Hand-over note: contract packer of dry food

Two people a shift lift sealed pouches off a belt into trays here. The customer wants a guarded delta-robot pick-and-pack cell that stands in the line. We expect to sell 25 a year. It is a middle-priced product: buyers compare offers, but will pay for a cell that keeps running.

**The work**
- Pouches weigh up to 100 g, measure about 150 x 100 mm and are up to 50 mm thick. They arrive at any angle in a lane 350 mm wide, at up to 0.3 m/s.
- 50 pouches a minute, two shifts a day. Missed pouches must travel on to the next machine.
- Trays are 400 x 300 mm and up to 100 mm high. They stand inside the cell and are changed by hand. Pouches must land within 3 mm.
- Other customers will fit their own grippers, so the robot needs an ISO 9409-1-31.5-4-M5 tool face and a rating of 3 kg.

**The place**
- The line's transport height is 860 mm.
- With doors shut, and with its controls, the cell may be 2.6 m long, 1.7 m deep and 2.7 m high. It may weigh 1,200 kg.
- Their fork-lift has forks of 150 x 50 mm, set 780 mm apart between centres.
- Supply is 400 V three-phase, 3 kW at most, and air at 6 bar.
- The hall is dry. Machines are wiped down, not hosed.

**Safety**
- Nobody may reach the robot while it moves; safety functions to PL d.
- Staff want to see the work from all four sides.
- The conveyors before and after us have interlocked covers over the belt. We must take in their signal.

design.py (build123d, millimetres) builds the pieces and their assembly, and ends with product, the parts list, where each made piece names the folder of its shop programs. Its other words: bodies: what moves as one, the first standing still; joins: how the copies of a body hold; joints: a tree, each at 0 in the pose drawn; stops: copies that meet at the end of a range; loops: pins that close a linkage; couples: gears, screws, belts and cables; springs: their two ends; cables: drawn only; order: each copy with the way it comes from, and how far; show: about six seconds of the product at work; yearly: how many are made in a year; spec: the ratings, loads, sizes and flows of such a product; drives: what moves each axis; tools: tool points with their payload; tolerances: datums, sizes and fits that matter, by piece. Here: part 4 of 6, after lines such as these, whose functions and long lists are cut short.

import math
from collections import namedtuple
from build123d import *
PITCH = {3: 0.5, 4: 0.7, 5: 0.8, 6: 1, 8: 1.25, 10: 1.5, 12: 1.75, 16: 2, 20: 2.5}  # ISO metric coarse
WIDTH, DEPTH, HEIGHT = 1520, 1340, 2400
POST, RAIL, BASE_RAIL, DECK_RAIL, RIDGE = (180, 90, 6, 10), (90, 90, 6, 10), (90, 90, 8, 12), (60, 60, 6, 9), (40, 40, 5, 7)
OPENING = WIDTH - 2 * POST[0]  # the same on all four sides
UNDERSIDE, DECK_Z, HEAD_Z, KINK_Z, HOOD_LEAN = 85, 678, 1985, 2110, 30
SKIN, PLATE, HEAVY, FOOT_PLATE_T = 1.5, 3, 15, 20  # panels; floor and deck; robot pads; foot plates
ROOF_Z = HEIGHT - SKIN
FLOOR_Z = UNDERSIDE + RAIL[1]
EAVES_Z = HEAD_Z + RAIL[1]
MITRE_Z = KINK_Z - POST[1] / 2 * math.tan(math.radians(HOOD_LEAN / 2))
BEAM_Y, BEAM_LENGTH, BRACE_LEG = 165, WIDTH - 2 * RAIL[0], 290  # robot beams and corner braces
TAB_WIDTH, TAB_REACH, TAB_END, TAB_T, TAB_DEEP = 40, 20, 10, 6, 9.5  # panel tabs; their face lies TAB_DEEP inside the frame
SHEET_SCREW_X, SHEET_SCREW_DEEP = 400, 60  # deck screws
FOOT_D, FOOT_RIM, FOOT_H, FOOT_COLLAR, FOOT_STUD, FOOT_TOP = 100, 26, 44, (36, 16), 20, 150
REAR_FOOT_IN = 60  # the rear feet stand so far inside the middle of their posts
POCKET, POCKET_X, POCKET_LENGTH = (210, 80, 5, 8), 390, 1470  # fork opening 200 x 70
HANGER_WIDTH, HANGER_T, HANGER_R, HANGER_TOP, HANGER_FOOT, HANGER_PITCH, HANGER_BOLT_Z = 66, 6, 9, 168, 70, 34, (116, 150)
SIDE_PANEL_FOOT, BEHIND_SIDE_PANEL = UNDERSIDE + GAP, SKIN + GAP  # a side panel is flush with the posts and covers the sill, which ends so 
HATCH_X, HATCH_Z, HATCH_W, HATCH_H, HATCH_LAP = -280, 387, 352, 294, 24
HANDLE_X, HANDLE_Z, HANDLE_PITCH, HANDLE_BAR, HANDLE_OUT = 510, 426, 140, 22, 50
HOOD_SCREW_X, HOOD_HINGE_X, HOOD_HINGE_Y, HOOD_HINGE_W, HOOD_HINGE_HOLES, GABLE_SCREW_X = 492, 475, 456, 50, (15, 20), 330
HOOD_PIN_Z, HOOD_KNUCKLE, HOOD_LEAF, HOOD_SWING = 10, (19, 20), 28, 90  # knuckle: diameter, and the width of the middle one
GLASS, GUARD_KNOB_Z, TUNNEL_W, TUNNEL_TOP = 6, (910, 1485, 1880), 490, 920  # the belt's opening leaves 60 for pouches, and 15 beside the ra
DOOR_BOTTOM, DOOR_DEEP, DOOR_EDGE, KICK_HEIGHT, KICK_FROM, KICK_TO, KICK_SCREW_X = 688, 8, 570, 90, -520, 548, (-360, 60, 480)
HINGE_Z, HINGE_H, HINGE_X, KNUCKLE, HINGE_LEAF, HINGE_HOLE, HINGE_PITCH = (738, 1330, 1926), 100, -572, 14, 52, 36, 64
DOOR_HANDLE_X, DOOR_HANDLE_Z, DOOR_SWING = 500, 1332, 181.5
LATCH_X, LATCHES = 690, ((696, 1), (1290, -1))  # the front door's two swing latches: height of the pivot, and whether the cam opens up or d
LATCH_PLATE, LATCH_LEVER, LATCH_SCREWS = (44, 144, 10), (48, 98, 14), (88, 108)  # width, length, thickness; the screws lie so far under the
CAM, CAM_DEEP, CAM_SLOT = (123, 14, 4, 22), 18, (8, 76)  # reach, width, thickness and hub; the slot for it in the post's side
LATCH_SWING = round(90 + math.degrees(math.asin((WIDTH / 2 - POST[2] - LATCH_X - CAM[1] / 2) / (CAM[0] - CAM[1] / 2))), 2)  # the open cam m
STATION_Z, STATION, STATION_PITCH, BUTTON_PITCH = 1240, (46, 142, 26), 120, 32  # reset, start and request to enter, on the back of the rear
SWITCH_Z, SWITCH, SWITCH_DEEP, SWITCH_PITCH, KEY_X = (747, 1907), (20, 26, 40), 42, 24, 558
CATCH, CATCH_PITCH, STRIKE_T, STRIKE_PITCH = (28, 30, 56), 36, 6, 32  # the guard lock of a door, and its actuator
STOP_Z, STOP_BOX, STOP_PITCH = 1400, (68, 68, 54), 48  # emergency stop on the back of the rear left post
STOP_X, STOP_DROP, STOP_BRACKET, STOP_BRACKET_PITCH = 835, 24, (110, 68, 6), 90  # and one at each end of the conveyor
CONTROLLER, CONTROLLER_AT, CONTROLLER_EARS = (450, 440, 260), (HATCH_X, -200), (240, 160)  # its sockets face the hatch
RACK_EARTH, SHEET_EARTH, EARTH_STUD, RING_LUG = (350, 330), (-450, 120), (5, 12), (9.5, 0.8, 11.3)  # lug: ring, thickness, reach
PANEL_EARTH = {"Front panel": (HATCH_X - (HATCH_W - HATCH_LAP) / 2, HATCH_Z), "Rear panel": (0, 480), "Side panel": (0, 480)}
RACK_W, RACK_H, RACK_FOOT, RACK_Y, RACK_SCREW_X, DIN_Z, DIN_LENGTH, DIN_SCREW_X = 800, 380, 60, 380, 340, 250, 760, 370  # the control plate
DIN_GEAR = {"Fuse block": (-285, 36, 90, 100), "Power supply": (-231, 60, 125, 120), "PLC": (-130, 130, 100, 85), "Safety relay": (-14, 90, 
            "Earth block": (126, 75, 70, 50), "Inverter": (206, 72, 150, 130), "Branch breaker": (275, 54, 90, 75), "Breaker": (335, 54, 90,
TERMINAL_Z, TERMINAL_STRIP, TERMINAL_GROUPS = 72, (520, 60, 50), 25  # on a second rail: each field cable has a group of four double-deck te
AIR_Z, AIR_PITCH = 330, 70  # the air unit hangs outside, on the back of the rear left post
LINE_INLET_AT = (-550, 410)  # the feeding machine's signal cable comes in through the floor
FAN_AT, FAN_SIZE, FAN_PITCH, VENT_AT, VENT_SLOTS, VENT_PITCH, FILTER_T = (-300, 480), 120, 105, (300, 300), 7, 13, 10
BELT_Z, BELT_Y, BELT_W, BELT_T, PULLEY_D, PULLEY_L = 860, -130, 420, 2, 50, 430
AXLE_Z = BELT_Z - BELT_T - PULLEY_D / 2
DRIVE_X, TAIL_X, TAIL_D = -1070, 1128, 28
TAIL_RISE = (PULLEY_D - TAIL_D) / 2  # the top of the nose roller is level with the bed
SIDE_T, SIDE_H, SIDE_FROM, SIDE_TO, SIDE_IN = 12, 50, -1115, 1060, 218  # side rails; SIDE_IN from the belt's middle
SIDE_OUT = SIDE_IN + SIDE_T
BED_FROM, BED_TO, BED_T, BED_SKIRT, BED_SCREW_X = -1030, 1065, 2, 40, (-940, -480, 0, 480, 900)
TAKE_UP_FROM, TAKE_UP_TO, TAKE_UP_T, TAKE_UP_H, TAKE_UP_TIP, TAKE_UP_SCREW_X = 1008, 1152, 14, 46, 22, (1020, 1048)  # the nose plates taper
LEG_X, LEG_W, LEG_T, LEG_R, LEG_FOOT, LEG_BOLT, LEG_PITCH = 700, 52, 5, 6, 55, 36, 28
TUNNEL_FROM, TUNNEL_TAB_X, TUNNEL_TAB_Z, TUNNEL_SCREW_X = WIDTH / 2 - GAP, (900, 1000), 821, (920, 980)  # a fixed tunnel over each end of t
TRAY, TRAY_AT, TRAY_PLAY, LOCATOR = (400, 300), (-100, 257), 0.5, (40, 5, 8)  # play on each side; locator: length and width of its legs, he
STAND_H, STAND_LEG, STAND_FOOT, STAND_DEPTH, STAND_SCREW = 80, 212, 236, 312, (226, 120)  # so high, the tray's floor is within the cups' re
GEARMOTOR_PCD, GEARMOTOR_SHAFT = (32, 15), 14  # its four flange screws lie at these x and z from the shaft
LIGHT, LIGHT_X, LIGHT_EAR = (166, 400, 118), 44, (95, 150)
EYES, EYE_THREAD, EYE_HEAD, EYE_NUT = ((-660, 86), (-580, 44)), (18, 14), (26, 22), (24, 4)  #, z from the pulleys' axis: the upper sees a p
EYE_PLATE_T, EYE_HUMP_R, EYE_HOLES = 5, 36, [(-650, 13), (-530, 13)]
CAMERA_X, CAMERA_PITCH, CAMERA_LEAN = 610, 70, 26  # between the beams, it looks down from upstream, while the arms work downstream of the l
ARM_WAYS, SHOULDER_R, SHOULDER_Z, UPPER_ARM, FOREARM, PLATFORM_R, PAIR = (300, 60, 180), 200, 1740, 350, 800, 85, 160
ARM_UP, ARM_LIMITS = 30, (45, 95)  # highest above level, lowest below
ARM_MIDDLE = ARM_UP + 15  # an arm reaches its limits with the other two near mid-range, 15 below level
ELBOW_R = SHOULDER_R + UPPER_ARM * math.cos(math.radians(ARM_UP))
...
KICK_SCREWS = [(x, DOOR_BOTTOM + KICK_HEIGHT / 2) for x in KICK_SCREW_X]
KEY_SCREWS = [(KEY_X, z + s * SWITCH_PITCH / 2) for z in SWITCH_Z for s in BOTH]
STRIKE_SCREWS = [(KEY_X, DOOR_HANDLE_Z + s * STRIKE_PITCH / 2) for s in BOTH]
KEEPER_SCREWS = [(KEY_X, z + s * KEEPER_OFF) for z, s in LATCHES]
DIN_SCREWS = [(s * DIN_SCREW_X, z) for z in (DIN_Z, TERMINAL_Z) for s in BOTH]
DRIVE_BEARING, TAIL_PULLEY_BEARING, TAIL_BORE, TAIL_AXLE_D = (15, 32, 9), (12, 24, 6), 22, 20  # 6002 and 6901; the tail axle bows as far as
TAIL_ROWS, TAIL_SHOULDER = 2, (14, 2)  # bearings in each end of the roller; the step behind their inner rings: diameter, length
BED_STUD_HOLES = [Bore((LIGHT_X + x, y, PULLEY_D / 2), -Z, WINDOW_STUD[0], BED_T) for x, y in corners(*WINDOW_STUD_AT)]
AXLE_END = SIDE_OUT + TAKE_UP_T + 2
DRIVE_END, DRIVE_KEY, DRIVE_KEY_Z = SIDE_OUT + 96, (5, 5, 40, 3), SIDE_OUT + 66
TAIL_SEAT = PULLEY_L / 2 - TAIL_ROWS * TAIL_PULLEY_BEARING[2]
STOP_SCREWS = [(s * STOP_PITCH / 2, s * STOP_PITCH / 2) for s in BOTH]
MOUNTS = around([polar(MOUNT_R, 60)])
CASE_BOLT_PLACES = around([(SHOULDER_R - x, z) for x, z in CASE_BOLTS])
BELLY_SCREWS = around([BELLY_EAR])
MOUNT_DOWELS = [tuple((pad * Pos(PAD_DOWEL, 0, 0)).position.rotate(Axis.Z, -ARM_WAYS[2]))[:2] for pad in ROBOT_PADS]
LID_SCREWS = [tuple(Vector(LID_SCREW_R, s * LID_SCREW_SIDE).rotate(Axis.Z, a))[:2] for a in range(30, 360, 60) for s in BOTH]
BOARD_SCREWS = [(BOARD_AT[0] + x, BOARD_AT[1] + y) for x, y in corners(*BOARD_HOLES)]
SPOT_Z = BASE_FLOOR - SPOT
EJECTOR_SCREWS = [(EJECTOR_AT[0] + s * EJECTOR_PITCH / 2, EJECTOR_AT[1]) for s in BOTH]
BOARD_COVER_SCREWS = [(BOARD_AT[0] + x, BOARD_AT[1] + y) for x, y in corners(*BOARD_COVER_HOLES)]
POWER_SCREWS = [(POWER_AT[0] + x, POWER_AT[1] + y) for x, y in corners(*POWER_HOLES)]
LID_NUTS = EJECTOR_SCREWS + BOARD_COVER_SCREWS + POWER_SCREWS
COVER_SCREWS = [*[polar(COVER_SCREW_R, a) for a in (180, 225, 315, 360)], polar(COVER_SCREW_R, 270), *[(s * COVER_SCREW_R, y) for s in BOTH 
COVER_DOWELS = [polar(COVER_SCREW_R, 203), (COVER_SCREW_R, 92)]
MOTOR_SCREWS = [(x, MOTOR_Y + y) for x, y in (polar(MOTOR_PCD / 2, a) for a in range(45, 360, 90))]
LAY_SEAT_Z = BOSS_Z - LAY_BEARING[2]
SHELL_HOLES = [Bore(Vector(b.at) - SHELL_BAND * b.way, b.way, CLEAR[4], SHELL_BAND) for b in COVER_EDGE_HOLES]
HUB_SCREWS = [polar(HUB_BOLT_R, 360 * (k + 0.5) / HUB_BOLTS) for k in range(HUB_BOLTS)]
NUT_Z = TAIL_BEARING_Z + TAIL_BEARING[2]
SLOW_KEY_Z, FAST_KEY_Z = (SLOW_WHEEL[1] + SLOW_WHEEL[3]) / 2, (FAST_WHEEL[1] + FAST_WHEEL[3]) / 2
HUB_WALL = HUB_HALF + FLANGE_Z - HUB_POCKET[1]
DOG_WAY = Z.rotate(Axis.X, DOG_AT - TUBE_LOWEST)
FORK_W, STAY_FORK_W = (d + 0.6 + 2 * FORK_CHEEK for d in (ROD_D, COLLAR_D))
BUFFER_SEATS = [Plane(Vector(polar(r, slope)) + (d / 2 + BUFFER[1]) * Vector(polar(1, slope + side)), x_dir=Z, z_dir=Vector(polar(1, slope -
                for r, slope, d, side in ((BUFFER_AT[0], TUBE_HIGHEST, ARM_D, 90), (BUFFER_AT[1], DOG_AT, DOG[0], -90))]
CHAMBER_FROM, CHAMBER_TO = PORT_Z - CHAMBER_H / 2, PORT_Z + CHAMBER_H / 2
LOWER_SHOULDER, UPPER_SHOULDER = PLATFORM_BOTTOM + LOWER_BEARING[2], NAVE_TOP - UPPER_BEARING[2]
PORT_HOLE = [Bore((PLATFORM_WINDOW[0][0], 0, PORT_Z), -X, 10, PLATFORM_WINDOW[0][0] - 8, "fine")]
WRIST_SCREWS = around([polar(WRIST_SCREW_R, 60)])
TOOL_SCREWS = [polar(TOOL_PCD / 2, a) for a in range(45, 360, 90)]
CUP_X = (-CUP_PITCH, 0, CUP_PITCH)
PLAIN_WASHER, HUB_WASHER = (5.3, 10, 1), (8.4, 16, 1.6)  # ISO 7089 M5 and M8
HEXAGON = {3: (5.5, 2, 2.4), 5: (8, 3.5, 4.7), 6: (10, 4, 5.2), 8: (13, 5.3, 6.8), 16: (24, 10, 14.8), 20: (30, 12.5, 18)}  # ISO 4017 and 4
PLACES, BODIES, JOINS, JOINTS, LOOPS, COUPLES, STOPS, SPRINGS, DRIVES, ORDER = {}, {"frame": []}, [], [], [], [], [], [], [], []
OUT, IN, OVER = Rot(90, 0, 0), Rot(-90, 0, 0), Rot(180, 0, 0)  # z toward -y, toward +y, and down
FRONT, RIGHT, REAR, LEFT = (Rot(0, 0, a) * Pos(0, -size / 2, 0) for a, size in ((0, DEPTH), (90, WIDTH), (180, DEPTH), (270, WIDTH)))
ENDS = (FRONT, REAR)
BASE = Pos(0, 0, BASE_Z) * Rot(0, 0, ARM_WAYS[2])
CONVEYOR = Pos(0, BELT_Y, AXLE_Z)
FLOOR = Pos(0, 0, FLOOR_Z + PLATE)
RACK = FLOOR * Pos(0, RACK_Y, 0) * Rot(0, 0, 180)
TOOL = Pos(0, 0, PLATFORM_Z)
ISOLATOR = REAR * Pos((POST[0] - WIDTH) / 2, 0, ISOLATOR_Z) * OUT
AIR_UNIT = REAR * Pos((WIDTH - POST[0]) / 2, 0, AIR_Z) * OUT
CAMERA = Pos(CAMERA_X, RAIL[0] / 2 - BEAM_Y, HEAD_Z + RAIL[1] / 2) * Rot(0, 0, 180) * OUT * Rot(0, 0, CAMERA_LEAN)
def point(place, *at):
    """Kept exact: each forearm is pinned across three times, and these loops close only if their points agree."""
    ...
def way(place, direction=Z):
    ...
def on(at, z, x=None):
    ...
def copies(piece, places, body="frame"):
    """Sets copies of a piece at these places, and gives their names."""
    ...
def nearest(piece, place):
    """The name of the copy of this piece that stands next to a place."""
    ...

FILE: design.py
def fit(order, piece, places, come=Z, travel=60, body="frame", join=None, to=None):
    """Sets copies and puts them in; come is the side that each comes from, in its own axes, or a list of moves from its place outward."""
    places = [places] if isinstance(places, Location) else list(places)
    names, moves = copies(piece, places, body), {}
    for name, place in zip(names, places):
        moves.setdefault(tuple(tuple(way(place, move)) for move in (come if isinstance(come, list) else [come])), []).append(name)
        JOINS.extend([name, other, join] for other in to or [])
    for path, put in moves.items():
        order.append({"put": put, "path": path} if isinstance(come, list) else {"put": put, "from": path[0], "travel": travel})
    return names


def bring(order, name, group, *path):
    """Brings in what was built aside; path runs from its place outward."""
    order += [{"group": name, "steps": group}, {"put": ["@" + name], "path": [list(move) for move in path]}]


def joint(name, kind, parent, child, place, axis=Z, **words):
    JOINTS.append({"name": name, "type": kind, "on": parent, "moves": child, "at": point(place), "axis": way(place, axis), **words})


def bearing(order, size, place, housing, body, come=Z, fixed="frame", shaft=None, travel=30):
    """A ball bearing, pressed into the housing or onto the shaft that is named, and sliding in the other; gives its rings."""
    rings = copies(f"{size} outer ring", place, fixed) + copies(f"{size} inner ring", place, body)
    order.append({"put": rings, "from": way(place, come), "travel": travel})
    JOINS.extend([ring, seat[0], "press"] for ring, seat in zip(rings, (housing, shaft)) if seat)
    return rings


def clinch(order, sheet, d, places):
    """Self-clinching nuts, pressed into a sheet on the bench; each place lies on the face that its body stands on."""
    fit(order, f"Clinch nut M{d}", places, travel=10, join="press", to=sheet)


def earth_point(order, sheet, face, t):
    """A stud pressed through a sheet of thickness t, with the ring lug of its own earth wire and a lock nut."""
    fit(order, "Earth stud", face * Pos(0, 0, -t), -Z, 20, join="press", to=sheet)
    fit(order, "Ring lug", face, travel=20)
    fit(order, "Nyloc nut M5", face * Pos(0, 0, RING_LUG[1]), travel=20)


def lay_frame():
    """The weldment, MIG-welded in a jig; every screw pattern that spans two of its members is then drilled from a template, and it is powder-coated as one. Grommets, fork pockets and feet follow."""
    posts, heads, plates, feet, faces = {}, {}, {}, {}, (FRONT, RIGHT, REAR, LEFT)
    for face, s, piece in ((0, -1, "Hinge post"), (0, 1, "Latch post"), (2, -1, "Supply post"), (2, 1, "Stop post")):
        corner, key = faces[face] * Pos(s * (WIDTH - POST[0]) / 2, POST[1] / 2, 0), (face + (s > 0)) % 4
        plates[key] = corner
        posts[key] = fit(ORDER, piece, corner, travel=100)
        inward = corner * Rot(0, 0, 90 + 90 * s)
        feet[key] = inward * Pos(REAR_FOOT_IN if face else 0, 0, 0)
        fit(ORDER, "Rear foot plate" if face else "Foot plate", inward * Pos(0, 0, UNDERSIDE), -Z, join="weld", to=posts[key])
    sills, head_rails, tabs = [], [], []
    for k, face in enumerate(faces):
        sills += fit(ORDER, "Cross rail" if k % 2 else "Base rail", face * Pos(0, RAIL[0] / 2 + k % 2 * BEHIND_SIDE_PANEL, UNDERSIDE + RAIL[1] / 2), -Y, 120, join="weld", to=posts[k] + posts[(k + 1) % 4])
    group = []
    floor = fit(group, "Cabinet floor", Pos(0, 0, FLOOR_Z), join="weld", to=sills)
    clinch(group, floor, 6, [Pos(x, y, FLOOR_Z) * OVER for x, y in CONTROLLER_SCREWS + RACK_SCREWS])
    fit(group, "Earth stud", Pos(*SHEET_EARTH, FLOOR_Z), -Z, 20, join="press", to=floor)
    bring(ORDER, "floor", group, KINK_Z * Z)
    for key, corner in plates.items():
        heads[key] = fit(ORDER, "Post head", corner * Pos(0, 0, MITRE_Z) * Rot(-HOOD_LEAN, 0, 0), join="weld", to=posts[key])
    for k, face in enumerate(faces):
        pair, tops, end = posts[k] + posts[(k + 1) % 4], heads[k] + heads[(k + 1) % 4], k % 2 == 0
        deck = face * Pos(0, SHEET_SCREW_DEEP, DECK_Z - PLATE - DECK_RAIL[1] / 2) * Rot(0, 0, 180 * (k == 3))
        bearer = fit(ORDER, "Deck rail" if end else "Conveyor bearer", deck, Y if k == 3 else -Y, 120, join="weld", to=pair)
        head_rails += fit(ORDER, "Cross rail", face * Pos(0, RAIL[0] / 2, HEAD_Z + RAIL[1] / 2), -Y, 120, join="weld", to=pair)
        if end:
            fit(ORDER, "Ridge rail", face * Pos(0, DEPTH / 2 - HOOD_HINGE_Y + HOOD_HINGE_HOLES[1], ROOF_Z - RIDGE[1] / 2), join="weld", to=tops)
            tabs += [(face, s * HOOD_SCREW_X, EAVES_Z + TAB_REACH, -Z, head_rails[k:]) for s in BOTH]
        else:
            ridge = fit(ORDER, "Side ridge", face * Pos(0, RAIL[0] / 2, ROOF_Z - RAIL[1] / 2), -Y, 120, join="weld", to=tops)
            for web, rim in (("Side web", [sills[k], *pair, *bearer]), ("Gable web", [head_rails[k], *tops, *ridge])):
                fit(ORDER, web, face * Pos(0, WEB_DEEP, 0) * OUT, join="weld", to=rim)
            tabs += [(face, x, z, *((Z, ridge) if z > KINK_Z else (-Z, head_rails[k:]))) for x, z in GABLE_SCREWS]
        tabs += [(face, x, z, X if x > 0 else -X, [pair[x > 0]]) for x, z in (PANEL_SCREWS if end else GUARD_KNOBS + HANG_PINS)]
        for x, z in [] if end else PANEL_SCREWS:
            fit(ORDER, "Side tab", face * on((x, SKIN, z), -Y, X if x > 0 else -X), join="weld", to=[pair[x > 0]])
    beam_z = HEAD_Z + RAIL[1] / 2
    beams = fit(ORDER, "Robot beam", [Pos(0, -BEAM_Y, beam_z), Pos(0, BEAM_Y, beam_z) * Rot(0, 0, 180)], -Z, 120, join="weld", to=head_rails[1::2])
    for k, (i, j) in enumerate(((1, -1), (1, 1), (-1, 1), (-1, -1))):
        place = Pos(i * (BEAM_LENGTH - BRACE_LEG) / 2, j * (OPENING - BRACE_LEG) / 2, beam_z) * Rot(0, 0, 45 + 90 * k)
        fit(ORDER, "Corner brace", place, -Z, 120, join="weld", to=[head_rails[k], head_rails[(k + 1) % 4]])
    for beam, pad in zip(beams, ROBOT_PADS):
        fit(ORDER, "Robot pad", pad, -Z, join="weld", to=[beam])
    fit(ORDER, "Cross pad", Pos(MOUNT_R, 0, HEAD_Z), -Z, join="weld", to=beams)
    for face, x, z, edge, holder in tabs:
        fit(ORDER, "Tab", face * on((x, TAB_DEEP, z), -Y, edge), join="weld", to=holder)
    for key, corner in plates.items():
        ways = (HINGE_POST_HOLES, LATCH_POST_HOLES)[key % 2][:2]
        fit(ORDER, "Grommet", [corner * on(hole.at, -hole.way) for hole in ways], travel=20, join="snap", to=posts[key])
    for side in BOTH:
        pocket = []
        tube = fit(pocket, "Fork pocket", Pos(side * POCKET_X, 0, UNDERSIDE - POCKET[1] / 2) * Rot(0, 0, 90))
        hangers = [face * Pos(x, 0, 0) for face, turn in zip(ENDS, (1, -1)) for x in HANGER_X if x * turn * side > 0]
        fit(pocket, "Pocket hanger", hangers, join="weld", to=tube)
        bring(ORDER, f"fork pocket {len(PLACES['Fork pocket'])}", pocket, -120 * Z)
        fit(ORDER, "Bolt M8x16", [hanger * Pos(x, -HANGER_T, z) * OUT for hanger in hangers for x, z in HANGER_HOLES])
    for place in feet.values():
        foot = []
        fit(foot, "Levelling foot", place)
        fit(foot, "Nut M20", place * Pos(0, 0, UNDERSIDE - HEXAGON[FOOT_STUD][2]), travel=100)
        bring(ORDER, f"foot {len(PLACES['Levelling foot'])}", foot, -100 * Z)
    return posts


def lay_gearbox(n, arm):
    """One shoulder drive with its upper arm; gives the steps that build it."""
    order, link, lay, rotor = [], f"upper arm {n}", f"layshaft {n}", f"rotor {n}"
    box = arm * on((SHOULDER_R, 0, SHOULDER_Z), Y, -X)
    meshed = lambda turn, teeth, mate: 270 + 180 / mate - (turn - 90) * teeth / mate
    turn = 180 - ARM_SLOPE
    lay_turn = meshed(turn, SLOW_TEETH, PINION_TEETH)
    out, mid, fast = box * Rot(0, 0, turn), box * Pos(0, LAY_Y, 0) * Rot(0, 0, lay_turn), box * Pos(0, MOTOR_Y, 0) * Rot(0, 0, meshed(lay_turn, FAST_TEETH, MOTOR_TEETH))
    case = fit(order, "Gear case", box)
    fit(order, "Dowel 6x18", [box * Pos(x, y, JOINT_Z - 9) for x, y in COVER_DOWELS], join="press", to=case)
    for pin, (x, z) in zip(("Dowel 6x18", "Diamond pin"), CASE_DOWELS):
        fit(order, pin, box * on((x, CASE_TOP - 9, z), Y, X), join="press", to=case)
    main = [*copies("32008 outer ring", box * Pos(0, 0, MAIN_BEARING_Z) * OVER), *copies("32008 inner ring", box * Pos(0, 0, MAIN_BEARING_Z) * OVER, link)]
    order.append({"put": main, "from": way(box, -Z), "travel": 50})
    shaft = fit(order, "Output shaft", out, -Z, 130, link, "press", main[1:])
    fit(order, "Key 10x8", out * Pos(0, 0, SLOW_KEY_Z), [10 * X, 90 * Z], body=link)
    near = bearing(order, "6203", box * Pos(0, LAY_Y, LAY_SEAT_Z), None, lay, travel=80)
    wheel = fit(order, "Output wheel", out, travel=90, body=link, join="press", to=shaft)  # hot, with nothing in mesh; it cools before the seal and the layshaft go in
    fit(order, "Bearing spacer", out, body=link)
    fit(order, "Shaft seal 60", box * Pos(0, 0, SEAL_Z - MAIN_SEAL[2]), -Z, join="press", to=case)
    cluster = []  # pressed together on the bench, where the shaft stands on its own end
    layshaft = fit(cluster, "Layshaft", mid, body=lay)
    fit(cluster, "Key 6x6", mid * Pos(0, 0, FAST_KEY_Z), X, 10, lay)
    lay_wheel = fit(cluster, "Lay wheel", mid, body=lay, join="press", to=layshaft)
    fit(cluster, "Support ring", mid * Pos(0, 0, FAST_WHEEL[3]), body=lay)
    bearing(cluster, "6203", box * Pos(0, LAY_Y, JOINT_Z), None, lay, shaft=layshaft)
    bring(order, lay, cluster, way(box, 100 * Z))  # its pinion is in mesh before its journal meets the bearing, whose inner ring is backed through the case
    JOINS.append([near[1], *layshaft, "press"])
    fit(order, "Layshaft cap", box * Pos(0, LAY_Y, CASE_Z) * OVER, travel=20, join="press", to=case)
    cover = fit(order, "Gear cover", box)  # on liquid gasket
    fit(order, "Screw M5x20", [box * Pos(x, y, COVER_Z - SPOT) for x, y in COVER_SCREWS])
    tail = [*copies("32006 outer ring", box * Pos(0, 0, TAIL_BEARING_Z)), *copies("32006 inner ring", box * Pos(0, 0, TAIL_BEARING_Z), link)]
    order.append({"put": tail, "from": way(box), "travel": 50})
    JOINS.extend([[main[0], case[0], "press"], [tail[0], cover[0], "press"]])  # the tail cone slides on the shaft, so that the nut can draw it up
    fit(order, "Lock nut", out * Pos(0, 0, NUT_Z), body=link)
    fit(order, "Sealing cap", box * Pos(0, 0, CAP_Z), join="press", to=cover)
    fit(order, "Oil plug", [box * Pos(x, y, COVER_Z - SPOT) for x, y in OIL_PLUGS])
    motor = copies("Servo case", box * Pos(0, MOTOR_Y, MOTOR_Z)) + copies("Servo shaft", fast * Pos(0, 0, MOTOR_Z), rotor)
    servo = [{"put": motor}]
    pinion = fit(servo, "Motor pinion", fast, -Z, body=rotor, join="glue", to=motor[1:])
    fit(servo, "Spring pin 4x18", fast * on((-9, 0, SHANK_PIN_Z), X), body=rotor, join="press", to=motor[1:])
    bring(order, f"servo {n}", servo, way(box, 80 * Z))  # on liquid gasket
    fit(order, "Screw M6x20", [box * Pos(x, y, MOTOR_Z + 10) for x, y in MOTOR_SCREWS], travel=160)
    fit(order, "Motor shell", box, travel=200)
    fit(order, "Button screw M4x12", [box * on(hole.at, -hole.way) for hole in SHELL_HOLES])
    fit(order, "Dowel 6x18", out * Pos(HUB_BOLT_R, 0, FLANGE_Z - 9), -Z, body=link, join="press", to=shaft)
    hub, bonded = out * Rot(0, 90, 0), []
    root = fit(bonded, "Arm hub", hub, body=link)
    tube = fit(bonded, "Arm tube", hub * Pos(0, 0, ARM_FROM), body=link, join="glue", to=root)
    cap = fit(bonded, "Elbow cap", hub * Pos(0, 0, ARM_REACH), body=link, join="glue", to=tube)
    fit(bonded, "Elbow pin", hub * Pos(0, ELBOW_DROP, ARM_REACH) * Rot(0, 90, 0), travel=120, body=link, join="glue", to=cap)
    for length, z, holder in ((6, ARM_FROM + CLOCK_AT, root), (6, ARM_TO - CLOCK_AT, cap), (22, ARM_REACH, cap)):
        fit(bonded, f"Spring pin 3x{length}", hub * on((0, ARM_D / 2 - length, z), Y), travel=30, body=link, join="press", to=holder)
    fit(bonded, "Spring pin 12x40", hub * on((DOG_END - DOG[1]) * DOG_WAY, DOG_WAY), travel=30, body=link, join="press", to=root)
    fit(bonded, "Ball stud", [arm * on((ELBOW_R, s * PAIR / 2, ELBOW_Z), s * Y) for s in BOTH], body=link)
    bring(order, f"arm {n}", bonded, way(box, -40 * Z))
    heads = [out * Pos(x, y, FLANGE_Z - HUB_WALL) * OVER for x, y in HUB_SCREWS]
    fit(order, "Plain washer M8", heads, body=link)
    fit(order, "Screw M8x30", [head * Pos(0, 0, HUB_WASHER[2]) for head in heads], travel=80, body=link)
    joint(f"shoulder {n}", "hinge", "frame", link, box, range=[ARM_UP - ARM_LIMITS[0], ARM_UP + ARM_LIMITS[1]], after={f"shoulder {k}": ARM_MIDDLE for k in (1, 2, 3) if k != n})
    joint(lay, "hinge", "frame", lay, mid * Pos(0, 0, BOSS_Z))
    joint(rotor, "hinge", "frame", rotor, fast * Pos(0, 0, MOTOR_Z))
    COUPLES.append({"follows": lay, "drive": f"shoulder {n}", "ratio": -SLOW_TEETH / PINION_TEETH, "between": layshaft + wheel})
    COUPLES.append({"follows": rotor, "drive": lay, "ratio": -FAST_TEETH / MOTOR_TEETH, "between": pinion + lay_wheel})
    DRIVES.append({"joint": f"shoulder {n}", "by": motor, "rated": 68, "peak": 200, "speed": 600, "brake": True})  # 2.4 and 7.1 N m at 3000 rpm, through 30 : 1 at 95 %
    return order


def lay_forearm(n, arm):
    """A pair of rods with its two spring units and its stay. The first rod goes on, then what lies between, then the second rod."""
    upper, lower = Vector(ELBOW_R, 0, ELBOW_Z), Vector(PLATFORM_R, 0, PLATFORM_Z)
    down = (lower - upper).normalized()
    ends = {s: [arm * on(ball + s * PAIR / 2 * Y, along, s * Y) for ball, along in ((upper, down), (lower, -down))] for s in BOTH}
    pins = {s: [ends[s][0] * Pos(0, 0, SPRING_AT), ends[s][1] * Pos(0, 0, SPRING_AT), ends[s][0] * Pos(0, 0, FOREARM / 2)] for s in BOTH}
    rods = {s: f"rod {n}{letter}" for s, letter in zip(BOTH, "ab")}
    links = [f"upper spring {n}", f"lower spring {n}", f"stay {n}"]
    for s, rod in rods.items():
        bonded = []
        tube = fit(bonded, "Rod", ends[s][0] * Pos(0, 0, SOCKET_LENGTH), body=rod)
        holders = fit(bonded, "Rod collar", pins[s][2], travel=FOREARM / 2, body=rod, join="glue", to=tube)
        for end in ends[s]:
            holders.insert(-1, *fit(bonded, "Socket", end, -Z, body=rod, join="glue", to=tube))
            fit(bonded, "Liner", end * Rot(0, 90, 0), -Z, 30, rod, "press", holders[-2:-1])
            fit(bonded, "Spring pin 3x14", end * on((0, -ROD_D / 2, SOCKET_LENGTH + CLOCK_AT), Y), travel=20, body=rod, join="press", to=holders[-2:-1])
        bring(ORDER, rod, bonded, way(arm, s * 30 * Y))
        if s < 0:
            for link, first, second in zip(links[:2], pins[-1], pins[1]):
                unit, across = [], Rot(0, -90, 0)  # the spring is stretched and hooked on last; here its forks go onto it in a straight move
                spring = fit(unit, "Spring", first * across * Pos(0, 0, HOOK_AT), body=link)
                fit(unit, "Spring fork", [first * across, second * across], -Z, 30, link)
                bring(ORDER, link, unit, way(arm, 30 * Y))
                SPRINGS.append({"copy": spring[0], "from": [link, point(first * across, 0, 0, HOOK_AT)], "to": [link, point(second * across, 0, 0, HOOK_AT)]})
            fit(ORDER, "Rod stay", pins[s][2] * Rot(0, -90, 0) * Pos(0, 0, PAIR / 2), travel=40, body=links[2])
        for link, pin, holder, (piece, length) in zip(links, pins[s], holders, (("Fork pin", FORK_W), ("Fork pin", FORK_W), ("Stay pin", STAY_FORK_W))):
            pivot = fit(ORDER, piece, pin * OUT, -Z, 34, rod, "glue", [holder])  # with retaining compound, so that only the plastic wears
            fit(ORDER, "Clip", pin * OUT * Pos(0, 0, (length + PIN_PLAY) / 2), -X, 10, rod, "snap", pivot)
            if s < 0:
                joint(link, "hinge", rod, link, pin, Y)
            else:
                LOOPS.extend({"between": [link, rod], "at": point(pin, 0, end * (length - FORK_CHEEK) / 2, 0), "axis": way(pin, Y)} for end in BOTH)  # a bore in each cheek
        joint(f"elbow {rod[4:]}", "ball", f"upper arm {n}", rod, ends[s][0])
        if n == 1 and s < 0:
            joint("platform", "ball", rod, "platform", ends[s][1])
        else:
            LOOPS.append({"type": "ball", "between": [rod, "platform"], "at": point(ends[s][1]), "axis": way(ends[s][1])})


def hose_runs():
    """The tubes that the vacuum hose is tied to: the tie, the tube and its body, the tube's axis from and to, and the side that the hose lies on."""
    at = lambda *place: Vector(place).rotate(Axis.Z, ARM_WAYS[2])
    along, upper, lower = Vector(polar(ARM_REACH, ARM_SLOPE)), at(ELBOW_R, -PAIR / 2, ELBOW_Z), at(PLATFORM_R, -PAIR / 2, PLATFORM_Z)
    return [("Arm tie", "Arm tube-3", "upper arm 3", at(SHOULDER_R, 0, SHOULDER_Z), at(SHOULDER_R + along.X, 0, SHOULDER_Z + along.Y), at(0, -1, 0)),
            ("Rod tie", "Rod-5", "rod 3a", upper, lower, (lower - upper).cross(at(0, 1, 0)).normalized())]


def lay_robot():
    """Every screw and ball stud of the robot is set with thread locker."""
    arms = [Rot(0, 0, a) for a in ARM_WAYS]
    robot = []
    base = fit(robot, "Robot base", BASE)
    fit(robot, "Dowel 6x18", [BASE * Pos(x, y, BASE_TOP - 9) for x, y in MOUNT_DOWELS], join="press", to=base)
    for n, arm in enumerate(arms, 1):
        stop, upright = [], arm * Pos(SHOULDER_R, 0, SHOULDER_Z) * OUT
        fit(stop, "Arm stop", upright)
        fit(stop, "Buffer", [upright * Location(seat) for seat in BUFFER_SEATS], travel=20)
        bring(robot, f"arm stop {n}", stop, -40 * Z)
        fit(robot, "Screw M8x25", [upright * on((s * STOP_SCREW_X, CASE_TOP - STOP_FOOT[1], 0), -Y) for s in BOTH], travel=40)
    for n, arm in enumerate(arms, 1):
        bring(robot, f"drive {n}", lay_gearbox(n, arm), -60 * Z)
    fit(robot, "Screw M10x25", [BASE * Pos(x, y, SPOT_Z) for x, y in CASE_BOLT_PLACES])
    fit(robot, "Standoff", [BASE * Pos(x, y, SPOT_Z) for x, y in BOARD_SCREWS])
    fit(robot, "Resolver board", BASE * Pos(*BOARD_AT, SPOT_Z + STANDOFF))
    fit(robot, "Screw M3x5", [BASE * Pos(x, y, SPOT_Z + STANDOFF + BOARD[2]) for x, y in BOARD_SCREWS])
    fit(robot, "Brake button", BASE * Pos(*BUTTON_AT, PAD_H), -Z)
    fit(robot, "Button nut", BASE * Pos(*BUTTON_AT, SPOT_Z))
    fit(robot, "Belly", BASE * Pos(0, 0, -CASE_TOP), -Z, 300)
    fit(robot, "Screw M8x20", [BASE * Pos(x, y, PAD_H - BELLY_EAR_T) * OVER for x, y in BELLY_SCREWS], travel=300)
    lid, top = [], BASE * Pos(0, 0, BASE_RIM + PLATE)
    sheet = fit(lid, "Base lid", BASE * Pos(0, 0, BASE_RIM))
    clinch(lid, sheet, 4, [top * Pos(x, y, -PLATE) * OVER for x, y in LID_NUTS])
    fit(lid, "Harness socket", top * Pos(*SOCKET_AT))
    fit(lid, "Wrist socket", top * Pos(*WRIST_SOCKET_AT))
    fit(lid, "Gland nut", [top * Pos(*at, -PLATE) * OVER for at in (SOCKET_AT, WRIST_SOCKET_AT)])
    fit(lid, "Power socket", top * Pos(*POWER_AT))
    fit(lid, "Button screw M4x10", [top * Pos(x, y, 4) for x, y in POWER_SCREWS], travel=120)
    fit(lid, "Hole plug", [top * Pos(x, y) for x, y in CASE_BOLT_PLACES], travel=12, join="snap", to=sheet)
    bring(robot, "lid", lid, 160 * Z)
    fit(robot, "Button screw M5x12", [top * Pos(x, y) for x, y in LID_SCREWS])
    fit(robot, "Ejector", top * Pos(*EJECTOR_AT))
    fit(robot, "Button screw M4x12", [top * Pos(x, y, 6) for x, y in EJECTOR_SCREWS])
    fit(robot, "Board cover", top * Pos(*BOARD_AT))
    fit(robot, "Button screw M4x8", [top * Pos(x, y, PLATE) for x, y in BOARD_COVER_SCREWS])
    bring(ORDER, "robot", robot, -300 * Z, -1300 * Y)  # the three pads are shimmed to one plane, and two are dowelled
    fit(ORDER, "Bolt M16x40", [BASE * Pos(x, y, BASE_TOP + HEAVY) for x, y in MOUNTS], travel=120)

    group, plate = [], TOOL * arms[2]
    platform = fit(group, "Platform", plate, body="platform")
    for piece, seat in (("Shaft seal 15", Pos(0, 0, CHAMBER_TO)), ("Shaft seal 16", Pos(0, 0, CHAMBER_FROM) * OVER)):  # lips toward the air, packed with food grease
        fit(group, piece, TOOL * seat, body="platform", join="press", to=platform)
    shaft, flange = [], TOOL * Pos(0, 0, TOOL_Z)
    spindle = fit(shaft, "Spindle", TOOL, body="spindle")
    fit(shaft, "Dowel 5x12", flange * Pos(TOOL_PCD / 2, 0, -6), -Z, body="spindle", join="press", to=spindle)
    rings = bearing(shaft, "6003", TOOL * Pos(0, 0, PLATFORM_BOTTOM), None, "spindle", fixed="platform", shaft=spindle, travel=70)
    JOINS.append([rings[0], *platform, "glue"])  # it slides in, and retaining compound locates it; the upper bearing floats
    bring(group, "spindle", shaft, -80 * Z)
    bearing(group, "6001", TOOL * Pos(0, 0, UPPER_SHOULDER), None, "spindle", fixed="platform", shaft=spindle)
    fit(group, "Hose fitting", plate * on(PORT_HOLE[0].at, X), travel=100, body="platform")
    fit(group, "Ball stud", [arm * on((PLATFORM_R, s * PAIR / 2, PLATFORM_Z), s * Y) for arm in arms for s in BOTH], travel=16, body="platform")
    nave = plate * Pos(0, 0, NAVE_TOP)
    fit(group, "Spring pin 3x22", nave * on((-WRIST_PIN[1] / 2, 0, WRIST_PIN[2]), X, Z), [30 * Z, 40 * X], body="spindle", join="press", to=spindle)  # from a window
    motor = copies("Wrist motor", nave, "platform") + copies("Wrist shaft", nave, "spindle")
    group.append({"put": motor, "from": list(Z), "travel": 40})
    fit(group, "Button screw M4x12", [nave * Pos(x, y, WRIST_FLANGE_T) for x, y in WRIST_SCREWS], body="platform")
    bring(ORDER, "platform", group, -30 * Z)
    for n, arm in enumerate(arms, 1):
        lay_forearm(n, arm)
    group = []
    gripper = fit(group, "Gripper", flange, body="spindle")
    fit(group, "Insert", [flange * Pos(x, 0, -GRIPPER_H) * OVER for x in CUP_X], body="spindle", join="press", to=gripper)  # set with heat
    fit(group, "O-ring", flange * Pos(0, 0, TOOL_PILOT[1] - O_RING_GROOVE[1] / 2), body="spindle")
    bring(ORDER, "gripper", group, -60 * Z)
    fit(ORDER, "Plain washer M5", [flange * Pos(x, y, -GRIPPER_CLAMP) * OVER for x, y in TOOL_SCREWS], body="spindle")
    fit(ORDER, "Screw M5x20", [flange * Pos(x, y, -GRIPPER_CLAMP - PLAIN_WASHER[2]) * OVER for x, y in TOOL_SCREWS], travel=90, body="spindle")
    for x in CUP_X:
        stem = fit(ORDER, "Cup stem", flange * Pos(x, 0, -GRIPPER_H), -Z, body="spindle")
        fit(ORDER, "Cup", flange * Pos(x, 0, -GRIPPER_H), -Z, body="spindle", join="press", to=stem)
    for piece, tube, body, start, end, side in hose_runs():
        for share in HOSE_TIES:
            tie = copies(piece, on(start + share * (end - start), end - start, side), body)
            JOINS.append([*tie, tube, "tie"])
            ORDER.append({"put": tie, "in_place": "tied"})
    joint("tool", "hinge", "platform", "spindle", TOOL)  # it turns on without end, as the vacuum passes through the spindle
    DRIVES.append({"joint": "tool", "by": motor, "rated": 1.5, "peak": 4.5, "speed": 3000})  # 0.17 and 0.5 N m at 5000 rpm, through 10 : 1 at 90 %; its axis is upright, so it needs no brake


def lay_controls():
    fit(ORDER, "Ring lug", FLOOR * Pos(*SHEET_EARTH), travel=20)
    fit(ORDER, "Nyloc nut M5", FLOOR * Pos(*SHEET_EARTH, RING_LUG[1]), travel=20)
    fit(ORDER, "Gland", FLOOR * Pos(*LINE_INLET_AT), [120 * Z, 400 * Y])
    fit(ORDER, "Gland nut", FLOOR * Pos(*LINE_INLET_AT, -PLATE) * OVER, travel=120)
    fit(ORDER, "Controller", FLOOR * Pos(*CONTROLLER_AT), [10 * Z, -800 * Y])
    fit(ORDER, "Button screw M6x10", [FLOOR * Pos(x, y, PLATE) for x, y in CONTROLLER_SCREWS])
    rack, din, low_din = [], *(RACK * Pos(0, 0, z) * OUT for z in (DIN_Z, TERMINAL_Z))
    sheet = fit(rack, "Control plate", RACK)
    clinch(rack, sheet, 5, [RACK * Pos(x, PLATE, z) * IN for x, z in DIN_SCREWS])
    earth_point(rack, sheet, RACK * on((RACK_EARTH[0], 0, RACK_EARTH[1]), -Y, Z), PLATE)
    din_rails = fit(rack, "DIN rail", [din, low_din])
    fit(rack, "Button screw M5x8", [RACK * Pos(x, -1, z) * OUT for x, z in DIN_SCREWS])
    for name, size in DIN_GEAR.items():
        fit(rack, name, din * Pos(-size[0], 0, 0), join="snap", to=din_rails[:1])
    bring(ORDER, "control plate", rack, 10 * Z, 400 * Y)
    for x, y in RACK_SCREWS:
        fit(ORDER, "Button screw M6x10", FLOOR * Pos(x, y, PLATE))
    fit(ORDER, "Terminal strip", low_din, join="snap", to=din_rails[1:])
    deck = Pos(0, 0, DECK_Z)
    swing = {"at": [WIDTH / 2 - DECK_SIDE_IN, 0, DECK_Z + 62], "axis": list(Y), "angle": 41}  # tilted, it passes between the posts
    group = []
    sheet = fit(group, "Deck", deck * Pos(0, 0, -PLATE))
    clinch(group, sheet, 5, [deck * Pos(x, y, -PLATE) * OVER for x, y in LIGHT_SCREWS + STAND_SCREWS])
    earth_point(group, sheet, deck * Pos(*SHEET_EARTH, -PLATE) * OVER, PLATE)
    ORDER.extend([{"group": "deck", "steps": group}, {"put": ["@deck"], "turn": swing, "path": [[-142, 0, 10], [0, -DEPTH, 0]]}])
    for x, y in DECK_SCREWS:
        fit(ORDER, "Button screw M6x12", deck * Pos(x, y))
    seal = copies("Deck seal", deck * Pos(0, 0, -PLATE))
    JOINS.append([*seal, *sheet, "glue"])
    ORDER.append({"put": seal, "in_place": "wound"})
    glands = [deck * Pos(x, y) for x, y in DECK_GLANDS]
    fit(ORDER, "Gland", glands)
    for gland in glands:
        fit(ORDER, "Gland nut", gland * Pos(0, 0, -PLATE) * OVER, [80 * Z, -gland.position.X * X, DEPTH * Y])  # through the open front
    fit(ORDER, "Backlight", deck * Pos(LIGHT_X, BELT_Y))
    fit(ORDER, "Button screw M5x8", [deck * Pos(x, y, PLATE) for x, y in LIGHT_SCREWS], travel=130)
    stand, middle = [], deck * Pos(*TRAY_AT)
    table = fit(stand, "Tray stand", middle * Rot(0, 0, 90))
    for k, (i, j) in enumerate(((1, 1), (-1, 1), (-1, -1), (1, -1))):
        corner = middle * Pos(i * (TRAY[0] / 2 + TRAY_PLAY), j * (TRAY[1] / 2 + TRAY_PLAY), STAND_H)
        fit(stand, "Tray locator", corner * Rot(0, 0, 90 * k), join="weld", to=table)
    bring(ORDER, "tray stand", stand, 60 * Z)
    fit(ORDER, "Button screw M5x8", [deck * Pos(x, y, PLATE) for x, y in STAND_SCREWS])
    fit(ORDER, "Camera", CAMERA, travel=20)
    fit(ORDER, "Button screw M5x10", [CAMERA * Pos(s * CAMERA_PITCH / 2, 0, PLATE) for s in BOTH], travel=90)

def stop_station(place):
    fit(ORDER, "Stop station", place)
    fit(ORDER, "Screw M4x25", [place * Pos(x, y, SWITCH[0]) for x, y in STOP_SCREWS])


def lay_conveyor():
    order, near, far = [], CONVEYOR * Pos(0, -SIDE_IN, 0) * OUT, CONVEYOR * Pos(0, SIDE_IN, 0) * IN
    drive, tail = CONVEYOR * Pos(DRIVE_X, 0, 0) * OUT, CONVEYOR * Pos(TAIL_X, 0, TAIL_RISE) * OUT
    pulley = fit(order, "Drive pulley", drive, body="drive pulley")
    for face in (near, far):
        bearing(order, "6002", face * Pos(DRIVE_X, 0, 0), None, "drive pulley", shaft=pulley, travel=120)
    fit(order, "Side rail", near, travel=120)
    bed, studs = [], [CONVEYOR * on(hole.at, -Z) for hole in BED_STUD_HOLES]
    sheet = fit(bed, "Slider bed", CONVEYOR)
    fit(bed, "Window stud", studs, -Z, 20, join="press", to=sheet)
    fit(bed, "Bed window", CONVEYOR * Pos(LIGHT_X, 0, PULLEY_D / 2 - BED_T), -Z)
    fit(bed, "Flange nut M5", [stud * Pos(0, 0, GLASS) for stud in studs], travel=20)
    bring(order, "bed", bed, 60 * Z)
    fit(order, "Side rail", far)
    fit(order, "Button screw M6x12", [face * Pos(x, 0, -BED_T) * OVER for face in (near, far) for x in BED_SCREW_X], travel=30)
    roller = []
    fit(roller, "Tail axle", tail)
    shell = fit(roller, "Tail pulley", tail, travel=2 * AXLE_END, body="tail pulley")
    for flip in (Pos(), OVER):
        for row in range(TAIL_ROWS):
            bearing(roller, "6901", tail * flip * Pos(0, 0, TAIL_SEAT + row * TAIL_PULLEY_BEARING[2]), shell, "frame", fixed="tail pulley", travel=50)
    for s in BOTH:
        middle = CONVEYOR * Pos(0, s * (SIDE_OUT + TAKE_UP_T / 2), 0) * OUT
        fit(roller, "Take-up block", middle * Pos(0, 0, -TAKE_UP_T / 2), -s * Z)
        fit(roller, "Bolt M6x35", middle * on((TAKE_UP_TO, TAIL_RISE, 0), X))
    bring(order, "tail", roller, 100 * X)
    fit(order, "Screw M6x25", [face * Pos(x, 0, SIDE_T + TAKE_UP_T) for face in (near, far) for x in TAKE_UP_SCREW_X])
    belt = copies("Belt", CONVEYOR)
    order.append({"put": belt, "in_place": "wound"})  # an open length, led round the pulleys and spliced there
    legs = [Pos(x * LEG_X, BELT_Y + s * SIDE_OUT, DECK_Z) * Rot(0, 0, 90 - 90 * s) for x in BOTH for s in BOTH]
    fit(order, "Conveyor leg", legs, Y)
    fit(order, "Button screw M6x16", [leg * Pos(s * LEG_PITCH / 2, LEG_T, AXLE_Z - DECK_Z) * IN for leg in legs for s in BOTH])
    bring(ORDER, "conveyor", order, 135 * Z, 2000 * X)
    for side in BOTH:  # from either end of the cell, as the tray stand bars the way across the deck
        fit(ORDER, "Button screw M6x16", [Pos(x, y, DECK_Z + LEG_T) for x, y in LEG_SCREWS if x * side > 0], [60 * Z, side * 200 * X])
    fit(ORDER, "Key 5x5", drive * Pos(0, 0, DRIVE_KEY_Z), X, body="drive pulley")
    flange = near * Pos(DRIVE_X, 0, SIDE_T)
    motor = copies("Gearmotor", flange) + copies("Gearmotor shaft", flange, "drive pulley")
    ORDER.append({"put": motor, "from": way(flange), "travel": 120})
    fit(ORDER, "Screw M5x16", drive * Pos(0, 0, DRIVE_END + 4), body="drive pulley")
    fit(ORDER, "Bolt M6x16", [flange * Pos(x, y, 8) for x, y in corners(*GEARMOTOR_PCD)], [17 * Z, 200 * Y])
    eyes, bracket = [], near * Pos(0, 0, SIDE_T)
    fit(eyes, "Eye bracket", bracket)
    for piece, at in zip(("Photocell", "Pouch photocell"), EYES):
        fit(eyes, piece, bracket * Pos(*at, EYE_PLATE_T))
    fit(eyes, "Photocell nut", [bracket * Pos(*at) * OVER for at in EYES], travel=20)
    bring(ORDER, "photocells", eyes, 160 * Z, -700 * X)
    fit(ORDER, "Button screw M5x16", [bracket * Pos(*at, EYE_PLATE_T) for at in EYE_HOLES])
    for s in BOTH:  # an emergency stop in front at the outlet, and one behind at the inlet
        bracket = CONVEYOR * Pos(s * STOP_X, s * SIDE_OUT, 0) * Rot(0, 0, 90 + 90 * s) * OUT
        fit(ORDER, "Stop bracket", bracket)
        fit(ORDER, "Button screw M5x16", [bracket * Pos(k * STOP_BRACKET_PITCH / 2, 0, STOP_BRACKET[2]) for k in BOTH])
        stop_station(bracket * Pos(0, -STOP_DROP, STOP_BRACKET[2]))
    joint("belt", "hinge", "frame", "drive pulley", drive)  # it pulls the top run toward -x
    joint("tail pulley", "hinge", "frame", "tail pulley", tail)
    COUPLES.append({"follows": "tail pulley", "drive": "belt", "between": shell + pulley, "belt": belt[0]})
    DRIVES.append({"joint": "belt", "by": motor, "rated": 10, "peak": 18, "speed": 840})  # 0.2 kW at 2800 rpm through 20 : 1; 0.38 m/s


def lay_latch(name, z, opens, post):
    """A swing latch of the front door. Its cam goes in through its slot, and is screwed on through the post's back."""
    place = FRONT * Pos(LATCH_X, 0, z) * OUT
    back = place * Pos(0, 0, -CAM_DEEP - CAM[2])
    cam = fit(ORDER, "Latch cam", back * Rot(0, 0, 180), [-opens * CAM[3] * Y, (CAM[0] + CAM[3]) * X], body=name)
    pair = copies("Swing latch", place) + copies("Latch lever", place, name)
    ORDER.append({"put": pair, "from": way(place), "travel": 40})
    fit(ORDER, "Screw M5x12", [place * Pos(0, -down, LATCH_PLATE[2] / 2) for down in LATCH_SCREWS], travel=30)
    fit(ORDER, "Flange screw M5x12", back * OVER, travel=POST[1], body=name)
    joint(name, "hinge", "frame", name, place, -opens * Z, range=[0, LATCH_SWING], holds_by=pair)
    STOPS.extend({"joint": name, "at": at, "between": cam + post} for at in (0, LATCH_SWING))
    return name


def lay_door(face, name, post, latches):
    jamb = lambda y, z: face * on((OPENING / 2, y, z), -X, Y)
    fit(ORDER, "Door switch", [jamb(SWITCH_DEEP, z) for z in SWITCH_Z])
    catch = fit(ORDER, "Door catch", jamb(CATCH_DEEP, DOOR_HANDLE_Z))
    fit(ORDER, "Screw M4x25", [jamb(y, z + s * pitch / 2) * Pos(0, 0, SWITCH[0]) for y, z, pitch in (*[(SWITCH_DEEP, z, SWITCH_PITCH) for z in SWITCH_Z], (CATCH_DEEP, DOOR_HANDLE_Z, CATCH_PITCH)) for s in BOTH])
    order, front, back = [], face * Pos(0, DOOR_DEEP, 0) * OUT, face * Pos(0, DOOR_DEEP + GLASS, 0) * OUT

    def fasten(piece, places, side=back, turn=OVER):
        """Flanged heads and nuts spare the pane."""
        fit(order, piece, [side * Pos(x, z) * turn for x, z in places], travel=30, body=name)

    fit(order, "Door" if latches else "Rear door", back, body=name)
    strip = fit(order, "Door rail", front, body=name)
    fit(order, "Button screw M5x20", [front * Pos(x, z, PLATE) for x, z in KICK_SCREWS], body=name)
    fasten("Flange nut M5", KICK_SCREWS)
    fit(order, "Handle", front * Pos(DOOR_HANDLE_X, DOOR_HANDLE_Z), body=name)
    fasten("Flange screw M6x16", DOOR_HANDLE_SCREWS)
    fit(order, "Switch key", [back * Pos(KEY_X, z) * OVER for z in SWITCH_Z], body=name)
    strike = fit(order, "Door strike", back * Pos(KEY_X, DOOR_HANDLE_Z) * OVER, body=name)
    fasten("Flange screw M4x12", KEY_SCREWS + STRIKE_SCREWS, front, Pos())
    for z in HINGE_Z:
        pin = face * Pos(HINGE_X, 0, z)
        order.append({"put": copies("Door hinge", pin) + copies("Door hinge leaf", pin, name), "from": way(face, -Y), "travel": 90})
    fit(order, "Button screw M6x20", [front * Pos(x, z, PLATE) for x, z in DOOR_HINGE_SCREWS], body=name)
    fasten("Flange nut M6", DOOR_HINGE_SCREWS)
    bring(ORDER, name, order, way(face, -100 * Y))
    fit(ORDER, "Button screw M6x10", [face * on((PLATE - OPENING / 2, HINGE_HOLE, z + s * HINGE_PITCH / 2), X, Y) for z in HINGE_Z for s in BOTH], [40 * Z, 120 * X])
    if latches:
        fit(ORDER, "Keeper", [back * Pos(x, z) * OVER for x, z in KEEPER_SCREWS], -X, 30, name)
        fit(ORDER, "Flange screw M5x12", [front * Pos(x, z) for x, z in KEEPER_SCREWS], body=name)
    joint(name, "hinge", "frame", name, face * Pos(HINGE_X, 0, HINGE_Z[1]), -Z, range=[0, DOOR_SWING], after=dict.fromkeys(latches, 90), holds_by="hand")  # shut, its guard lock holds it
    STOPS.extend([{"joint": name, "at": 0, "between": strike + catch}, {"joint": name, "at": DOOR_SWING, "between": strip + post}])


def sealed_panel(order, piece, seal, face):
    """A cabinet panel with its edge strip and its earth stud."""
    sheet = fit(order, piece, face)
    x, z = PANEL_EARTH[piece]
    earth_point(order, sheet, face * on((x, PANEL_FACE[piece] + SKIN, z), Y, Z), SKIN)
    fit(order, seal, face, -Z, join="glue", to=sheet)
    return sheet


def lay_side(face, name, flat):
    """Flat lays a pane on the face; the two sides mirror each other."""
    outside = lambda places, y=FACE: [face * Pos(x, y, z) * OUT for x, z in places]
    panel, mirrored = [], 1 if face is RIGHT else -1
    clinch(panel, sealed_panel(panel, "Side panel", "Side seal", face), 5, [face * Pos(x, SKIN, z) * IN for x, z in UNDER_GUARD_NUTS])
    bring(ORDER, f"{name} panel", panel, way(face, -60 * Y))
    fit(ORDER, "Gable panel", face * Pos(0, TAB_DEEP, 0) * OUT)
    fit(ORDER, "Button screw M6x10", outside(PANEL_SCREWS, 0) + outside(GABLE_SCREWS))
    screws = [(mirrored * x, z) for x, z in UNDER_GUARD_SCREWS]
    fit(ORDER, "Under guard", face * Pos(0, -TAB_DEEP, 0) * flat * OUT, [5 * mirrored * Z, -60 * Y, 150 * mirrored * Z])
    fit(ORDER, "Flange screw M5x12", outside(screws, -GLASS))
    fit(ORDER, "Button screw M5x8", outside([at for at in UNDER_GUARD_NUTS if at not in screws], 0))
    jambs = [face * on((s * OPENING / 2, SIDE_SWITCH_DEEP, SWITCH_Z[0]), -s * X, Y) for s in BOTH]
    fit(ORDER, "Door switch", jambs)
    fit(ORDER, "Screw M4x25", [jamb * Pos(0, s * SWITCH_PITCH / 2, SWITCH[0]) for jamb in jambs for s in BOTH])
    fit(ORDER, "Hanging pin", outside(HANG_PINS, TAB_DEEP))
    guard = []
    fit(guard, "Side guard", face * flat * OUT)
    fit(guard, "Switch key", [face * Pos(s * KEY_X, TAB_DEEP, SWITCH_Z[0]) * IN for s in BOTH])
    fit(guard, "Flange screw M4x12", outside(SIDE_KEY_SCREWS, TAB_DEEP - GLASS), travel=30)
    bring(ORDER, f"{name} guard", guard, HANG_LIFT * Z, way(face, -40 * Y))
    fit(ORDER, "Guard knob", outside(GUARD_KNOBS, TAB_DEEP - GLASS))
    end = CONVEYOR * Rot(0, 0, 90 - 90 * mirrored)
    fit(ORDER, "Inlet tunnel" if face is RIGHT else "Outlet tunnel", end)  # the guard, lifted off its pins, still passes over it
    fit(ORDER, "Button screw M5x12", [end * on((x, s * (SIDE_OUT + SKIN), 0), s * Y) for x in TUNNEL_SCREW_X for s in BOTH])


def lay_hood(face, name):
    """The panel lifts on two torque hinges, which hold it at any angle, once the two screws in its lip are out."""
    order, hinges, pairs = [], [face * Pos(s * HOOD_HINGE_X, DEPTH / 2 - HOOD_HINGE_Y, HEIGHT) for s in BOTH], []
    screws = lambda side, z: [hinge * Pos(s * HOOD_HINGE_HOLES[0], side * HOOD_HINGE_HOLES[1], z) for hinge in hinges for s in BOTH]
    sheet = fit(order, "Hood panel", face, body=name)
    for hinge in hinges:
        pairs.append(copies("Hood hinge", hinge) + copies("Hood hinge leaf", hinge, name))
        order.append({"put": pairs[-1], "from": list(Z), "travel": 30})
    fit(order, "Button screw M5x12", screws(-1, PLATE), body=name)
    fit(order, "Nyloc nut M5", [place * OVER for place in screws(-1, -SKIN)], travel=12, body=name)
    bring(ORDER, name, order, way(face, -300 * Y))
    fit(ORDER, "Button screw M5x12", screws(1, PLATE))
    undone = {}
    for n, s in enumerate(BOTH, 1):
        head, screw = face * Pos(s * HOOD_SCREW_X, FACE, EAVES_Z + TAB_REACH) * OUT, f"{name} screw {n}"
        undone[screw] = 360 * 10 / PITCH[6]
        fit(ORDER, "Button screw M6x10", head, body=screw)
        joint(screw, "screw", "frame", screw, head, pitch=PITCH[6], range=[0, undone[screw]], comes_out=True)
    joint(name, "hinge", "frame", name, hinges[0] * Pos(0, 0, HOOD_PIN_Z), -X, range=[0, HOOD_SWING], after=undone, holds_by=pairs[0])
    STOPS.extend([{"joint": name, "at": 0, "between": [*sheet, nearest("Tab", head)]}, {"joint": name, "at": HOOD_SWING, "between": pairs[0]}])


def lay_covers(posts):
    fit(ORDER, "Roof", Pos(0, 0, ROOF_Z))
    fit(ORDER, "Button screw M6x10", [Pos(x, y, HEIGHT) for x, y in ROOF_SCREWS])
    outside = lambda face, places, y=FACE: [face * Pos(x, y, z) * OUT for x, z in places]
    inside = lambda face, places: [face * Pos(x, TAB_DEEP, z) * IN for x, z in places]
    for face, name, post in zip(ENDS, ("front", "rear"), (posts[0], posts[2])):
        lay_hood(face, f"{name} hood")
        panel = []
        sheet = sealed_panel(panel, f"{name.title()} panel", "Panel seal", face)
        if name == "front":
            clinch(panel, sheet, 4, inside(face, HATCH_NUTS))
            fit(panel, "Hatch", outside(face, [(HATCH_X, HATCH_Z)]))
            fit(panel, "Button screw M4x8", outside(face, HATCH_NUTS, FACE - PLATE))
        else:
            clinch(panel, sheet, 4, inside(face, VENT_SCREWS))
            fit(panel, "Fan", inside(face, [FAN_AT]))
            fit(panel, "Filter", outside(face, [FAN_AT, VENT_AT]))
            fit(panel, "Button screw M4x20", outside(face, FAN_SCREWS + VENT_SCREWS, FACE - FILTER_T))
        fit(panel, "Handle", outside(face, [(s * HANDLE_X, HANDLE_Z) for s in BOTH]))
        fit(panel, "Button screw M6x12", inside(face, HANDLE_SCREWS))
        bring(ORDER, f"{name} panel", panel, way(face, -120 * Y))
        fit(ORDER, "Button screw M6x10", outside(face, PANEL_SCREWS))
        latches = [lay_latch(f"latch {n}", z, opens, posts[1]) for n, (z, opens) in enumerate(LATCHES, 1) if face is FRONT]
        lay_door(face, f"{name} door", post, latches)
    lay_side(RIGHT, "right", Pos(0, TAB_DEEP, 0))
    lay_side(LEFT, "left", Pos(0, TAB_DEEP - GLASS, 0) * Rot(0, 0, 180))
    stop_station(REAR * Pos((WIDTH - POST[0]) / 2, 0, STOP_Z) * OUT)
    station = REAR * Pos((WIDTH - POST[0]) / 2, 0, STATION_Z) * OUT
    fit(ORDER, "Button station", station)
    fit(ORDER, "Screw M5x16", [station * Pos(0, s * STATION_PITCH / 2, 10) for s in BOTH])
    fit(ORDER, "Air unit", AIR_UNIT)
    fit(ORDER, "Button screw M5x10", [AIR_UNIT * Pos(s * AIR_PITCH / 2, 0, PLATE) for s in BOTH], travel=80)
    fit(ORDER, "Isolator", ISOLATOR)
    fit(ORDER, "Screw M4x25", [ISOLATOR * Pos(x, y, SWITCH[0]) for x, y in ISOLATOR_SCREWS], travel=100)


POSTS = lay_frame()
lay_controls()
lay_robot()
lay_conveyor()
lay_covers(POSTS)


def shoulders(x, y, z):
    """The three shoulder angles, from the pose at rest, that take the platform so far from its place."""
    angles = {}
    for n, a in enumerate(ARM_WAYS, 1):
        out, across, _ = Vector(x, y).rotate(Axis.Z, -a)
        reach, drop = out + PLATFORM_R - SHOULDER_R, SHOULDER_Z - PLATFORM_Z - z
        span = math.hypot(reach, drop)
        bend = math.acos((UPPER_ARM**2 + span**2 + across**2 - FOREARM**2) / (2 * UPPER_ARM * span))
        angles[f"shoulder {n}"] = round(ARM_UP + math.degrees(math.atan2(drop, reach) - bend), 1)
    return angles


FRAME_PAINT, ROBOT_PAINT = "#7d867a paint", "#d9dad4 paint"


def made(folder, material, finish, **words):
    return {"folder": folder, "material": material, "finish": finish, **words}


def unit(name, material, finish, grams, **words):
    return {"bought": name, "material": material, "finish": finish, "grams": grams, **words}


def thread(male, d, at, run, pitch=None):
    return {"male": male, "d": d, "pitch": pitch or PITCH[d], "from": list(at), "to": list(Vector(at) + run)}


def tapped(bores):
    return [thread(False, b.d, b.at, b.way * b.depth, pitch_of(b)) for b in bores if pitch_of(b)]


def placed(piece, shape):
    return [place * shape for place in PLACES[piece]]


# ---------------------------------------------------------------- Cables and hoses; of the robot's, only the vacuum hose and the fourth motor's lead are seen from outside
#
# 400 V 3~, 5G2.5: isolator on the rear right post, 16 A breaker. Always on from there: the controller's logic and, through the 6 A branch breaker, the 24 V supply and the inverter.
#   Only the controller's drive supply passes the safety contactors.
# Earth: the earth block, with a wire each to controller, inverter and 24 V supply, and to the studs on control plate, frame, deck and the four panels; the motors by their own cables.
# 24 V 10 A from the supply, through the fuse block's four ways: PLC with camera and valves (2 A); safety relay, and on the terminal strip the switches, locks;
#   backlight (2 A); fan (1 A).
# 24 V 3 A from the controller's logic, on at every safety stop: brakes and resolver board. So the turns are counted while the arms run down, and the brake button works with a door open.
# 6 bar: the air unit outside the cabinet, where it drains and vents; one unbroken hose up the rear left post to the ejector; vacuum along arm 3 and its rod to the spindle and the cups.
# Shoulder motors (2 A, 6 A peak), each with its brake: one amplifier and brake output of the controller each. The screened power
#   cable (16 x 0.75 + 8 x 0.5, 16 across) rises in the rear right post to the 24-pole socket on the base lid; six single cores in a sleeve (6 across) go on to each motor's plug.
# Fourth motor (48 V, 2.5 A, 7.5 A peak): the controller's fourth amplifier, by four cores of the same power cable. Its flexing lead (4 x 0.75 and three resolver pairs, 8 across) plugs into the lid, and runs beside the vacuum hose.
# Resolvers: J2 to J5 of the resolver board; brake button: J6; J1: 24 V and RS-485 by the signal cable in the rear left post.
# Belt motor (0.6 A): inverter. Belt encoder, camera, ejector valves and vacuum switch: PLC.
# Safety relay, 20 inputs: two channels each for the switches of the four guards, the two locks, the line's covers over the belt, the chain of stop buttons and the robot's safe standstill; reset and contactor feedback.
#   It cuts the torque of controller and inverter, and drops the contactors and the dump valve; the brakes fall in. It frees a door's lock only once the robot stands. The button station resets it.
# In cabinet and hood the cables lie in slotted ducts and ties, which are left out

BLACK, GREY, ORANGE, BLUE, EARTH, YELLOW, GREEN = "black rubber", "grey plastic", "orange plastic", "#3a4fc8 plastic", "#b4c832 plastic", "yellow plastic", "green plastic"
CABLES, BEND, LOFT_Z, DUCT_Y, UPPER_DUCT_Z, LOWER_DUCT_Z, TRAY_Z = [], 3.5, 2170, RACK_Y + 150, 590, 310, 27
FREE_GROUPS = list(range(TERMINAL_GROUPS))


def cable(d, finish, *corners_, place=Pos()):
    """A fixed cable, in straight runs with bends of three and a half diameters."""
    points = [Vector(point(place, *corner)) for corner in corners_]
    runs = [(b - a).normalized() for a, b in zip(points, points[1:])]
    through = [(points[0], runs[0])]
    for corner, before, after in zip(points[1:], runs, runs[1:]):
        back = BEND * d * math.tan(math.radians(before.get_angle(after) / 2))
        through += [(corner - before * back, before), (corner + after * back, after)] * (back > 0.01)
    CABLES.append({"d": d, "finish": finish, "through": [["frame", point(Pos(at)), way(Pos(), run)] for at, run in (*through, (points[-1], runs[-1]))]})


def terminal(name, side, k=0, y=RACK_Y + 50):
    """From the duct above (side 1) or below (-1) to a terminal of a unit on the DIN rail."""
    x, width, height, depth = DIN_GEAR[name]
    return [(x + 7 * k, y, UPPER_DUCT_Z if side > 0 else LOWER_DUCT_Z), (x + 7 * k, y, FLOOR_Z + PLATE + DIN_Z + side * height / 2)]


def to_unit(name, k):
    """From the duct in front of the control plate to a lower terminal."""
    below, end = terminal(name, -1, k, RACK_Y + min(50, DIN_GEAR[name][3] - 30))
    return [(below[0], DUCT_Y, LOWER_DUCT_Z), below, end]


def group_x(k):
    """Where a group of the terminal strip lies, counted from the left."""
    return TERMINAL_STRIP[0] * ((k + 0.5) / TERMINAL_GROUPS - 0.5)


def to_strip():
    """From the duct in front of the control plate to the next free group of the terminal strip, from above."""
    x, y = group_x(FREE_GROUPS.pop()), RACK_Y + 20
    return [(x, DUCT_Y, LOWER_DUCT_Z), (x, y, LOWER_DUCT_Z), (x, y, FLOOR_Z + PLATE + TERMINAL_Z + TERMINAL_STRIP[1] / 2)]
